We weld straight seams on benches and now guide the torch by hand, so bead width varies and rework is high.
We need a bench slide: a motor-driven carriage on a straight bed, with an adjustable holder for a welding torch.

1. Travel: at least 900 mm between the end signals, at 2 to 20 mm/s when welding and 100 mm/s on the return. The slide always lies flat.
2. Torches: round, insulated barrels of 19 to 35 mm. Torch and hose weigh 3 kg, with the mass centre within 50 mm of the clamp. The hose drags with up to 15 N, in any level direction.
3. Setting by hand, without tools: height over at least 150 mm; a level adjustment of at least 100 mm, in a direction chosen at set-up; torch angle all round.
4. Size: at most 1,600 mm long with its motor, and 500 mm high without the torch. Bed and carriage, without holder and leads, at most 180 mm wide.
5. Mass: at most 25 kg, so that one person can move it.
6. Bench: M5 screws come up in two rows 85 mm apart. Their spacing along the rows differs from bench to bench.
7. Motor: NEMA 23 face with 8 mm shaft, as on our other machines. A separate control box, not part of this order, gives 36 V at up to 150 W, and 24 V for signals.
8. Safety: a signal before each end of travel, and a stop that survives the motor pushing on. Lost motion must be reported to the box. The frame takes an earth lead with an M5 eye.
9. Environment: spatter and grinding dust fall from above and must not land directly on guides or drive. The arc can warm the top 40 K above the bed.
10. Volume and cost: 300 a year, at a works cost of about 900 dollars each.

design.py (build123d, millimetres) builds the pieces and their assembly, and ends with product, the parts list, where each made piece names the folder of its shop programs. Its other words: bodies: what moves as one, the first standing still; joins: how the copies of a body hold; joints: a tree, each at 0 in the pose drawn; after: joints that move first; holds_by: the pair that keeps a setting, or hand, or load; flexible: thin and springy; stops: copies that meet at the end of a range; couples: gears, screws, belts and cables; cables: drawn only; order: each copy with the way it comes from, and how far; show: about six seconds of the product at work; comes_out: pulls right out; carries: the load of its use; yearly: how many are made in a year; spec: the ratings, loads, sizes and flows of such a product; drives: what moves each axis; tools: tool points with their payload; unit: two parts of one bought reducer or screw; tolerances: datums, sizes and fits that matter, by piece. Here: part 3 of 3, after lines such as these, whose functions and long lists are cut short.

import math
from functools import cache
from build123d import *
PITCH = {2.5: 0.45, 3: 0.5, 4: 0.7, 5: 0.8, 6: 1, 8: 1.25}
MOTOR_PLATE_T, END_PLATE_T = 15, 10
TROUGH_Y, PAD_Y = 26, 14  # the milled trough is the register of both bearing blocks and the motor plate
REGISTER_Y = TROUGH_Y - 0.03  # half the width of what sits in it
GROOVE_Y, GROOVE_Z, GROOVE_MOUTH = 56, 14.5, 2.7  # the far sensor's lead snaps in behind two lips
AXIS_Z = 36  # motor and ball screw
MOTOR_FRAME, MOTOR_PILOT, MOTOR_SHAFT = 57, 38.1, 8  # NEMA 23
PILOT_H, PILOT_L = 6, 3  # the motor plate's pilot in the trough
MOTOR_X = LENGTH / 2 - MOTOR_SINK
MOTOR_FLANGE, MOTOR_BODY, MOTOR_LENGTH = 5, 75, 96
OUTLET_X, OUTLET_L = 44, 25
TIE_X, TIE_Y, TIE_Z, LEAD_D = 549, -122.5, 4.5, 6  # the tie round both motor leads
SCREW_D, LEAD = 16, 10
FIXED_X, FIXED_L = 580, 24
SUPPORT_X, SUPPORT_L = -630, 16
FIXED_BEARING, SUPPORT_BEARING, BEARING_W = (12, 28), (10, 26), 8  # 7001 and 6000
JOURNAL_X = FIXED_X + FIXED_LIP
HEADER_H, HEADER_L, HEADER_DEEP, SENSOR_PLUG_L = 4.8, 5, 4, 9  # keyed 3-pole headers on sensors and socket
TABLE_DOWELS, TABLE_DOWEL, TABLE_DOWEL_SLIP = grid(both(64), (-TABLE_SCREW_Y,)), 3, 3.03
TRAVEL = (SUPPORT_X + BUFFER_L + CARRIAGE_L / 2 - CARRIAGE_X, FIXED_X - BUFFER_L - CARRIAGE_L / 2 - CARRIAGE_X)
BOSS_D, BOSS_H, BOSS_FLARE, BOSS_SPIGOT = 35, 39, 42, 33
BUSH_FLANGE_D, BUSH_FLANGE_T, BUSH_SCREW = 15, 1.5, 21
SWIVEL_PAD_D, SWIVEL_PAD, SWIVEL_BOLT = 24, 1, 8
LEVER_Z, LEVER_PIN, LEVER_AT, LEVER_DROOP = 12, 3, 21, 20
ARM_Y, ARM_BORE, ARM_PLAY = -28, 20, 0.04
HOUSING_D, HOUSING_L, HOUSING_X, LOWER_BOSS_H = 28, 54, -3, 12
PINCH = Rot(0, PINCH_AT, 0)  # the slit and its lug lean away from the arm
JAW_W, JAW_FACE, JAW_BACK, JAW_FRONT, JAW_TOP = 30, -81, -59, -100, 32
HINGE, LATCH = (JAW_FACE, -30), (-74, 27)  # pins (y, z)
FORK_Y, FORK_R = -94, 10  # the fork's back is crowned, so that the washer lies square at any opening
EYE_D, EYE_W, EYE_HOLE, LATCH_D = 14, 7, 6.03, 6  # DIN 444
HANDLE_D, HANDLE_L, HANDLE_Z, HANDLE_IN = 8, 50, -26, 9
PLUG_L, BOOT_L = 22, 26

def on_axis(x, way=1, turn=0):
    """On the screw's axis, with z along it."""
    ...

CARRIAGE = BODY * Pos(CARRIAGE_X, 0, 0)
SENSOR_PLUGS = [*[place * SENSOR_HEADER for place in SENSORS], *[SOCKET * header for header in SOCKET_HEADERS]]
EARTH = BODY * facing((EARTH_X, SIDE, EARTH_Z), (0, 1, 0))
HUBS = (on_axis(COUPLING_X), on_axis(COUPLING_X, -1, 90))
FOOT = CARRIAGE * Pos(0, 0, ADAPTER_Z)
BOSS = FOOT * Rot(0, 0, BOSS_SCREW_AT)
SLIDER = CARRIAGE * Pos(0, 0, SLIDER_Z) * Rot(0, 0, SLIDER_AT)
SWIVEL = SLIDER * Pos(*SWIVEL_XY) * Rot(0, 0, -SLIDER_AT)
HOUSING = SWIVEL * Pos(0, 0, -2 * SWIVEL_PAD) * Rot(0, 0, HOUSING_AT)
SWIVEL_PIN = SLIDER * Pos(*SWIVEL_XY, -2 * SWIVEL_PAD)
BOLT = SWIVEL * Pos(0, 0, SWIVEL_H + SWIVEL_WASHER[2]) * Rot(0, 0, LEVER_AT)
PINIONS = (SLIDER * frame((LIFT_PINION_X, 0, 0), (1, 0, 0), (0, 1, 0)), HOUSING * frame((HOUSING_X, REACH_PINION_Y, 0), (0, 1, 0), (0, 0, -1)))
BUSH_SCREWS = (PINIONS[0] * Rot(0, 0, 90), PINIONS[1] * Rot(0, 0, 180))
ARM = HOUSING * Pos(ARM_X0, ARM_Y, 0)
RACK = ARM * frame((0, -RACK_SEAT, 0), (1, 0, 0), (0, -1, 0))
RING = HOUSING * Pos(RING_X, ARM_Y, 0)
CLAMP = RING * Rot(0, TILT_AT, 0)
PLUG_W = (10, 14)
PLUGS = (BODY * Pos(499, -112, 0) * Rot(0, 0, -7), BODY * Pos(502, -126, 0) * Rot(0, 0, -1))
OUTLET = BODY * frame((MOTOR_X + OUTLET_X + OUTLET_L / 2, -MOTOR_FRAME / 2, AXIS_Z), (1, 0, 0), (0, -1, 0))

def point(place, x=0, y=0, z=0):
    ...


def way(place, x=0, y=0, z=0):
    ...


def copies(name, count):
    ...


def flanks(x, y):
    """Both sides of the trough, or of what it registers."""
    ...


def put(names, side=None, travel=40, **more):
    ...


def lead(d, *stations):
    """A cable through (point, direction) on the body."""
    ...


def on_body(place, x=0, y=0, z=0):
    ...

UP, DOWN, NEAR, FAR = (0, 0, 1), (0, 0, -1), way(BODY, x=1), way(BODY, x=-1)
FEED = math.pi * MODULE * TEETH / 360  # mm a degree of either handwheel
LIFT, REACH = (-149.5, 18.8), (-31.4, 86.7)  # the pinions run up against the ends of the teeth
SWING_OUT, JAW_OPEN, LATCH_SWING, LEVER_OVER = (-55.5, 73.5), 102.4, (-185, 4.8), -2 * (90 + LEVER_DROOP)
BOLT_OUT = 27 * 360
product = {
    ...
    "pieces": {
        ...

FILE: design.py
        **{name: {"bought": f"ISO2338 {size}"} for name, size in (
            ("Bracket dowel", "4x12"), ("Table dowel", f"{TABLE_DOWEL}x10"), ("Lever pin", "3x12"), ("Tilt handle", f"{HANDLE_D}x{HANDLE_L}"))},
        **{name: {"bought": f"ISO4762 {size}", "finish": "blackened steel"} for name, size in (
            ("Motor plate screw", "M4x20"), ("End plate screw", "M4x16"), ("Rail screw", "M4x16"), ("Bearing block screw", "M5x45"), ("Bearing cap screw", "M3x10"),
            ("Hub screw", "M3x10"), ("Motor screw", "M4x12"), ("Sensor screw", "M3x8"), ("Guide block screw", "M4x10"), ("Ball nut screw", "M5x20"),
            ("Bracket screw", "M5x12"), ("Flag screw", "M3x6"), ("Table screw", "M3x12"), ("Adapter screw", "M5x14"), ("Rack screw", "M2.5x8"))},
        "Socket screw": {"bought": "ISO4762 M3x6", "finish": "zinc steel"},
        "Roof screw": {"bought": "ISO4762 M3x8", "finish": "zinc steel"},
    },
    "tolerances": {
        "Base": flanks(FIXED_X, TROUGH_Y),
        "Fixed block": flanks(FIXED_L / 2, REGISTER_Y),
        "Support block": flanks(SUPPORT_L / 2, REGISTER_Y),
        "Motor plate": flanks(-MOTOR_PLATE_T - PILOT_L / 2, REGISTER_Y),
    },
    "bodies": {
        "frame": ["Base-1"],
        "screw": ["Ball screw-1", *copies("Thrust bearing inner ring", 2), "Support bearing inner ring-1", "Circlip-1", "Spacer-1", "Locknut-1",
                  "Screw hub-1", "Motor hub-1", "Spider-1", *copies("Hub screw", 2), "Motor rotor-1"],
        "carriage": ["Saddle-1", *copies("Guide block", 4), *copies("Guide block screw", 16), "Ball nut-1", "Nut bracket-1", *copies("Ball nut screw", 6),
                     *copies("Bracket screw", 4), *copies("Bracket dowel", 2), *copies("Flag", 2), *copies("Flag screw", 4), "Bracket shim-1", *copies("Cover glide", 2),
                     "Table-1", *copies("Table dowel", 2), *copies("Table screw", 8),
                     "Adapter-1", *copies("Adapter washer", 8), *copies("Adapter screw", 8), "Foot disc-1", "Foot boss-1", "Foot stub-1", "Foot lever-1"],
        "post": ["Post-1", "Post plug-1"],
        "slider": ["Slider-1", *copies("Slider drag screw", 2), "Wing screw-1", "Pinion bush-1", "Bush screw-1", "Gib-1", *copies("Gib screw", 2)],
        "lift wheel": ["Pinion-1", "Lift wheel-1", "Wheel screw-1"],
        "housing": ["Arm housing-1", *copies("Arm drag screw", 2), "Pinion bush-2", "Bush screw-2"],
        "swivel pin": ["Swivel pin-1"],
        "lever bolt": ["Lever bolt-1", "Swivel washer-1", "Lever pin-1"],
        "lever": ["Lever-1"],
        "reach wheel": ["Pinion-2", "Reach wheel-1", "Wheel screw-2"],
        "arm": ["Arm-1", "Rack-1", *copies("Rack screw", 2), "Tilt ring-1", "Arm pin-1", "Long wing screw-1"],
        "clamp": ["Fixed jaw-1", "Tilt pin-1", "Tilt handle-1", "Latch pin-1"],
        "jaw": ["Moving jaw-1", "Jaw pin-1"],
        "swing bolt": ["Swing bolt-1"],
        "wing nut": ["Wing nut-1", "Latch washer-1"],
    },
    # Set screws, drag screws, hub screws and all screws under the cover go in with medium thread locker
    # Post, gib, arm, rack, keyway, pinions, the swivel's cone and the lever bolt are greased with lithium grease
    "joins": [
        ["Foot disc-1", "Adapter-1", "weld"],  # four MIG tacks
        ["Foot boss-1", "Foot disc-1", "weld"],  # MIG fillet all round
        ["Foot stub-1", "Foot boss-1", "weld"],  # TIG fillet all round
        ["Screw hub-1", "Ball screw-1", "clamp"],
        ["Motor hub-1", "Motor rotor-1", "clamp"],
        ["Support bearing inner ring-1", "Ball screw-1", "press"],
        ["Circlip-1", "Ball screw-1", "snap"],
        *[[pin, "Nut bracket-1", "press"] for pin in copies("Bracket dowel", 2)],
        *[[pin, "Saddle-1", "press"] for pin in copies("Table dowel", 2) + copies("Cover glide", 2)],
        *[[plug, header, "press"] for plug, header in zip(copies("Sensor plug", 4), copies("Limit sensor", 2) + 2 * ["Sensor socket-1"])],
        ["Post plug-1", "Post-1", "press"],
        ["Lever pin-1", "Lever bolt-1", "press"],
        ["Arm-1", "Tilt ring-1", "glue"],  # retaining compound; the spigot is turned until the spring pin finds its hole
        ["Arm pin-1", "Arm-1", "press"],
        ["Arm pin-1", "Tilt ring-1", "press"],
        ["Tilt pin-1", "Fixed jaw-1", "press"],
        ["Tilt handle-1", "Fixed jaw-1", "press"],  # a peg that the thumb pushes; the fingers hold the jaws
        ["Jaw pin-1", "Moving jaw-1", "press"],
        ["Latch pin-1", "Fixed jaw-1", "press"],
    ],
    "joints": [
        {"name": "travel", "type": "slide", "on": "frame", "moves": "carriage", "at": point(CARRIAGE, z=AXIS_Z), "axis": NEAR, "range": TRAVEL},
        {"name": "screw", "type": "hinge", "on": "frame", "moves": "screw", "at": point(on_axis(JOURNAL_X + BEARING_W)), "axis": NEAR},
        {"name": "swing", "type": "hinge", "on": "carriage", "moves": "post", "at": point(FOOT, z=BOSS_H / 2), "axis": UP, "holds_by": ["Foot lever-1", "Post-1"]},
        {"name": "lift", "type": "slide", "on": "post", "moves": "slider", "at": point(SLIDER), "axis": UP, "range": LIFT, "holds_by": ["Slider-1", "Post-1"]},
        {"name": "lift wheel", "type": "hinge", "on": "slider", "moves": "lift wheel", "at": point(PINIONS[0], z=BUSH_SCREW), "axis": way(PINIONS[0], z=1),
         "range": [mm / FEED for mm in LIFT], "holds_by": ["Slider-1", "Post-1"]},

        {"name": "swivel", "type": "hinge", "on": "slider", "moves": "housing", "at": point(SWIVEL), "axis": UP, "range": SWING_OUT,
         "after": {"lever": LEVER_OVER / 2}, "holds_by": ["Slider-1", "Arm housing-1"]},
        {"name": "swivel pin", "type": "slide", "on": "slider", "moves": "swivel pin", "at": point(SWIVEL_PIN), "axis": DOWN, "range": [0, 20], "comes_out": True,
         "after": {"lever": LEVER_OVER / 2, "swivel lock": BOLT_OUT}, "holds_by": ["Lever bolt-1", "Swivel pin-1"]},
        {"name": "swivel lock", "type": "screw", "on": "swivel pin", "moves": "lever bolt", "at": point(SWIVEL, z=-LOWER_BOSS_H / 2), "axis": UP,
         "pitch": PITCH[SWIVEL_BOLT], "range": [0, BOLT_OUT], "comes_out": True, "after": {"lever": LEVER_OVER / 2}},
        {"name": "lever", "type": "hinge", "on": "lever bolt", "moves": "lever", "at": point(BOLT, z=LEVER_Z), "axis": way(BOLT, y=1), "range": [LEVER_OVER, 0], "holds_by": "hand"},
        {"name": "reach", "type": "slide", "on": "housing", "moves": "arm", "at": point(HOUSING, HOUSING_X, ARM_Y), "axis": way(HOUSING, x=1), "range": REACH,
         "holds_by": ["Arm housing-1", "Arm-1"]},
        {"name": "reach wheel", "type": "hinge", "on": "housing", "moves": "reach wheel", "at": point(PINIONS[1], z=BUSH_SCREW), "axis": way(PINIONS[1], z=1),
         "range": [mm / FEED for mm in REACH]},
        {"name": "tilt", "type": "hinge", "on": "arm", "moves": "clamp", "at": point(RING), "axis": way(RING, y=1), "holds_by": ["Tilt ring-1", "Tilt pin-1"]},
        # On a torch the jaw stands ajar, and the bolt dips up to 17 degrees with the fork; the range is that of the empty clamp
        {"name": "swing bolt", "type": "hinge", "on": "clamp", "moves": "swing bolt", "at": point(CLAMP, 0, *LATCH), "axis": way(CLAMP, x=1), "range": LATCH_SWING,
         "after": {"wing nut": 1440}, "holds_by": "hand"},
        {"name": "wing nut", "type": "screw", "on": "swing bolt", "moves": "wing nut", "at": point(CLAMP, 0, FORK_Y, LATCH[1]), "axis": way(CLAMP, y=-1),
         "pitch": PITCH[LATCH_D], "range": [0, 45 * 360], "comes_out": True},
        {"name": "jaw", "type": "hinge", "on": "clamp", "moves": "jaw", "at": point(CLAMP, 0, *HINGE), "axis": way(CLAMP, x=1), "range": [0, JAW_OPEN],
         "after": {"wing nut": 1440, "swing bolt": -90}, "holds_by": ["Wing nut-1", "Moving jaw-1"]},
    ],
    "stops": [
        {"joint": "travel", "at": TRAVEL[0], "between": ["Saddle-1", "Buffer-3"]},
        {"joint": "travel", "at": TRAVEL[1], "between": ["Saddle-1", "Buffer-1"]},
        *[{"joint": "lift", "at": end, "between": ["Pinion-1", "Post-1"]} for end in LIFT],
        *[{"joint": "reach", "at": end, "between": ["Pinion-2", "Rack-1"]} for end in REACH],
        {"joint": "swivel", "at": SWING_OUT[0], "between": ["Arm-1", "Lift wheel-1"]},
        {"joint": "swivel", "at": SWING_OUT[1], "between": ["Arm-1", "Slider-1"]},
        {"joint": "swivel pin", "at": 0, "between": ["Swivel pin-1", "Arm housing-1"]},
        {"joint": "jaw", "at": 0, "between": ["Moving jaw-1", "Fixed jaw-1"]},
        {"joint": "jaw", "at": JAW_OPEN, "between": ["Moving jaw-1", "Fixed jaw-1"]},
        {"joint": "lever", "at": 0, "between": ["Lever-1", "Lever bolt-1"]},
        {"joint": "lever", "at": LEVER_OVER, "between": ["Lever-1", "Lever bolt-1"]},
    ],
    "couples": [
        {"follows": "screw", "drive": "travel", "ratio": -360 / LEAD, "between": ["Ball screw-1", "Ball nut-1"], "unit": True},
        {"follows": "lift", "drive": "lift wheel", "ratio": FEED, "between": ["Post-1", "Pinion-1"]},
        {"follows": "reach", "drive": "reach wheel", "ratio": FEED, "between": ["Rack-1", "Pinion-2"]},
    ],
    # 1 N m running and 2 N m holding, through a 10 mm lead at 90%
    "drives": [{"joint": "travel", "by": ["Motor-1", "Motor rotor-1"], "rated": 560, "peak": 1100, "speed": 100, "brake": False}],
    "tools": [{"on": "Fixed jaw-1", "at": point(CLAMP, y=JAW_FACE), "payload_kg": 3}],
    "carries": [{"on": ["Fixed jaw-1"], "newtons": 30}],
    "cables": [
        lead(LEAD_D, (on_body(OUTLET, 1.5 - OUTLET_L / 2, 0, 5), (-1, 0, 0)), ((691, -43, 27), (-0.55, -0.65, -0.5)), ((679, -76, 11), (-0.25, -0.9, -0.3)),  # power
             ((649, -107, 4), (-0.9, -0.4, 0)), ((TIE_X, TIE_Y + LEAD_D / 2, TIE_Z), (-1, 0, 0)), (on_body(PLUGS[0], BOOT_L, 0, PLUG_W[0] / 2), (-1, 0.1, 0))),
        lead(LEAD_D, ((MOTOR_X + MOTOR_BODY + 4, -MOTOR_FRAME / 2, 30), (-0.7, -0.7, 0)), ((708, -52, 24), (-0.75, -0.6, -0.3)), ((683, -84, 8), (-0.45, -0.85, -0.25)),  # encoder
             ((647, -120, 3.5), (-0.9, -0.35, 0)), ((TIE_X, TIE_Y - LEAD_D / 2, TIE_Z), (-1, 0, 0)), (on_body(PLUGS[1], BOOT_L, 0, PLUG_W[1] / 2), (-1, 0, 0))),
        lead(3, (on_body(SENSOR_PLUGS[0], z=SENSOR_PLUG_L), (1, 0, 0)), ((609, -13, 58), (0.3, -0.95, 0)),  # home and limit sensor, too short to droop on the coupling
             ((622, -36, 50), (0.65, -0.6, -0.45)), (on_body(SENSOR_PLUGS[2], z=SENSOR_PLUG_L), (1, 0, 0))),
        lead(3, (on_body(SENSOR_PLUGS[1], z=SENSOR_PLUG_L), (-1, 0, 0)), ((-657, -12, 57), (0, -1, -0.1)),  # far limit sensor
             ((-655, -46, 40), (0, -0.6, -0.8)), *[((x, -GROOVE_Y, GROOVE_Z + 1.6), (1, 0, 0)) for x in (-630, 0, 590)],
             ((618, -53, 28), (0.8, 0.25, 0.55)), (on_body(SENSOR_PLUGS[3], z=SENSOR_PLUG_L), (1, 0, 0))),
    ],
    # The far sensor's lead is rolled into its groove first. The rear rail is clocked to the front one as its screws are tightened.
    # The saddle follows the nut on its dowels: the guide blocks' screws are tightened last, from above, with the carriage at the motor end.
    "order": [
        put("Base-1"),
        put("Earth washer-1", way(EARTH, z=1)),
        put("Earth screw-1", way(EARTH, z=1)),
        put(copies("Rail", 2), UP),
        put(copies("Rail screw", 40), UP),
        put(["Guide block-3", "Guide block-4"], NEAR, 470),
        put(["Guide block-1", "Guide block-2"], FAR, 850),
        {"group": "fixed bearing", "steps": [
            put("Fixed block-1"),
            put(["Thrust bearing outer ring-1", "Thrust bearing inner ring-1"], NEAR),
            put(["Thrust bearing outer ring-2", "Thrust bearing inner ring-2"], NEAR),
            put("Bearing cap-1", NEAR),
            put(copies("Bearing cap screw", 4), NEAR)]},
        {"group": "screw", "steps": [
            put(["Ball screw-1", "Ball nut-1"]),
            put("Nut bracket-1", FAR, 870),
            put(copies("Ball nut screw", 6), NEAR),
            put(copies("Bracket dowel", 2), UP),
            put("@fixed bearing", NEAR, 70),
            put("Spacer-1", NEAR),
            put("Locknut-1", NEAR),
            put("Screw hub-1", NEAR),
            put("Hub screw-1", way(HUBS[0], y=1)),
            put("Spider-1", NEAR),
            put(["Support bearing outer ring-1", "Support bearing inner ring-1"], FAR),
            put("Circlip-1", FAR),
            put("Support block-1", FAR)]},
        put("@screw", UP, 70),
        put(copies("Bearing block screw", 6), UP, 60),
        put(["Buffer-1", "Buffer-2"], FAR),
        put(["Buffer-3", "Buffer-4"], NEAR),
        put(copies("Limit sensor", 2), UP),
        put(copies("Sensor screw", 4), UP),
        put("Sensor plug-1", NEAR, 10),
        put("Sensor plug-2", FAR, 10),
        put("Bracket shim-1", UP),
        {"group": "saddle", "steps": [
            put("Saddle-1"), put(copies("Table dowel", 2), UP), put(copies("Cover glide", 2), UP),
            put("Flag-1", NEAR), put(["Flag screw-1", "Flag screw-2"], NEAR), put("Flag-2", FAR), put(["Flag screw-3", "Flag screw-4"], FAR)]},
        put("@saddle", UP),
        put(copies("Bracket screw", 4), UP),
        put(copies("Guide block screw", 16), UP),
        {"group": "motor plate", "steps": [put("Motor plate-1"), put("Sensor socket-1", FAR), put(copies("Socket screw", 4), FAR)]},
        put("@motor plate", NEAR),
        put(copies("Motor plate screw", 4), NEAR),
        put(["Sensor plug-3", "Sensor plug-4"], FAR, 20),
        put("End plate-1", FAR),
        put(copies("End plate screw", 4), FAR),
        {"group": "motor", "steps": [
            put(["Motor-1", "Motor rotor-1", "Encoder cap-1", "Motor outlet-1"]), put("Motor hub-1", FAR), put("Hub screw-2", way(HUBS[1], y=1))]},
        put("@motor", NEAR, 50),
        put(copies("Motor screw", 4), NEAR, 120),
        put(["Encoder plug-1", "Encoder plug boot-1"], UP),  # both plugs come on the motor's leads
        put(["Power plug-1", "Power plug boot-1"], UP),
        put("Cable tie-1", in_place="tied"),
        put("Cover-1", UP),
        put(copies("Cover screw", 4), UP),
        put("Motor roof-1", NEAR),
        put(copies("Roof screw", 2), NEAR),
        put("Table-1", UP),
        put(copies("Table screw", 8), UP),
        {"group": "foot", "steps": [put("Foot disc-1"), put("Foot boss-1", UP), put("Foot stub-1", way(BOSS, x=1)), put("Adapter-1", DOWN)]},
        put("@foot", UP),
        put(copies("Adapter washer", 8), UP),
        put(copies("Adapter screw", 8), UP),
        {"group": "post", "steps": [put("Post-1"), put("Post plug-1", DOWN, 50)]},
        put("@post", UP, 50),
        put("Foot lever-1", way(BOSS, x=1)),
        put("Slider-1", UP, 70),
        put(copies("Slider drag screw", 2), way(SLIDER, y=1)),
        put("Wing screw-1", way(SLIDER, y=1)),
        put("Gib-1", UP, 70),
        put(copies("Gib screw", 2), way(SLIDER, y=1), 15),  # set without play, after the drag screws
        put("Pinion-1", way(PINIONS[0], z=1), 50),
        put("Pinion bush-1", way(PINIONS[0], z=1), 50),
        put("Bush screw-1", way(BUSH_SCREWS[0], x=1), 15),
        put("Lift wheel-1", way(PINIONS[0], z=1)),
        put("Wheel screw-1", way(PINIONS[0], x=1), 8),
        {"group": "jaws", "steps": [
            put("Fixed jaw-1"),
            put("Tilt handle-1", way(CLAMP, y=1), 60),
            put("Moving jaw-1", way(CLAMP, y=-1)),
            put("Jaw pin-1", way(CLAMP, x=1)),
            put("Swing bolt-1", way(CLAMP, z=1)),
            put("Latch pin-1", way(CLAMP, x=1)),
            put("Latch washer-1", way(CLAMP, y=-1), 50),
            put("Wing nut-1", way(CLAMP, y=-1), 50)]},
        {"group": "arm", "steps": [
            put("Tilt ring-1"),
            put("Arm-1", way(ARM, x=-1)),
            put("Arm pin-1", UP),
            put("Rack-1", way(RACK, z=1)),
            put(copies("Rack screw", 2), way(RACK, z=1)),
            put("Long wing screw-1", way(RING * PINCH, x=-1), 25),
            put("@jaws", way(RING, y=-1)),
            put("Tilt pin-1", way(RING, y=1), 65),
            put("Arm housing-1", way(ARM, x=-1), 135),
            put(copies("Arm drag screw", 2), UP),
            put("Pinion-2", DOWN, 50),
            put("Pinion bush-2", DOWN, 50),
            put("Bush screw-2", way(BUSH_SCREWS[1], x=1), 15),
            put("Reach wheel-1", DOWN),
            put("Wheel screw-2", way(PINIONS[1], x=1), 20)]},
        put("@arm", way(HOUSING, y=-1), 60),
        put("Swivel pin-1", DOWN, 25),
        put("Swivel washer-1", UP),
        put("Lever bolt-1", UP, 45),
        put("Lever-1", UP),
        put("Lever pin-1", way(BOLT, y=-1), 20),
    ],
    "show": [
        {"move": {"travel": 290}, "seconds": 1},
        {"move": {"lift wheel": -110 / FEED, "reach wheel": 45 / FEED, "tilt": 50}, "seconds": 1.2},
        {"move": {"travel": -700}, "seconds": 3.5, "steady": True},
        {"move": {"lift wheel": 0, "swing": -25, "swivel": -20}, "seconds": 0.8},
        {"move": {"travel": 0, "swing": 0, "swivel": 0, "reach wheel": 0, "tilt": 0}, "seconds": 1.2},
    ],
    "spec": {"size": [None, 1443, 376], "grams": 20600, "volts": 36, "watts": 130, "mates": [["Motor plate-1", "NEMA 23"]]},
}
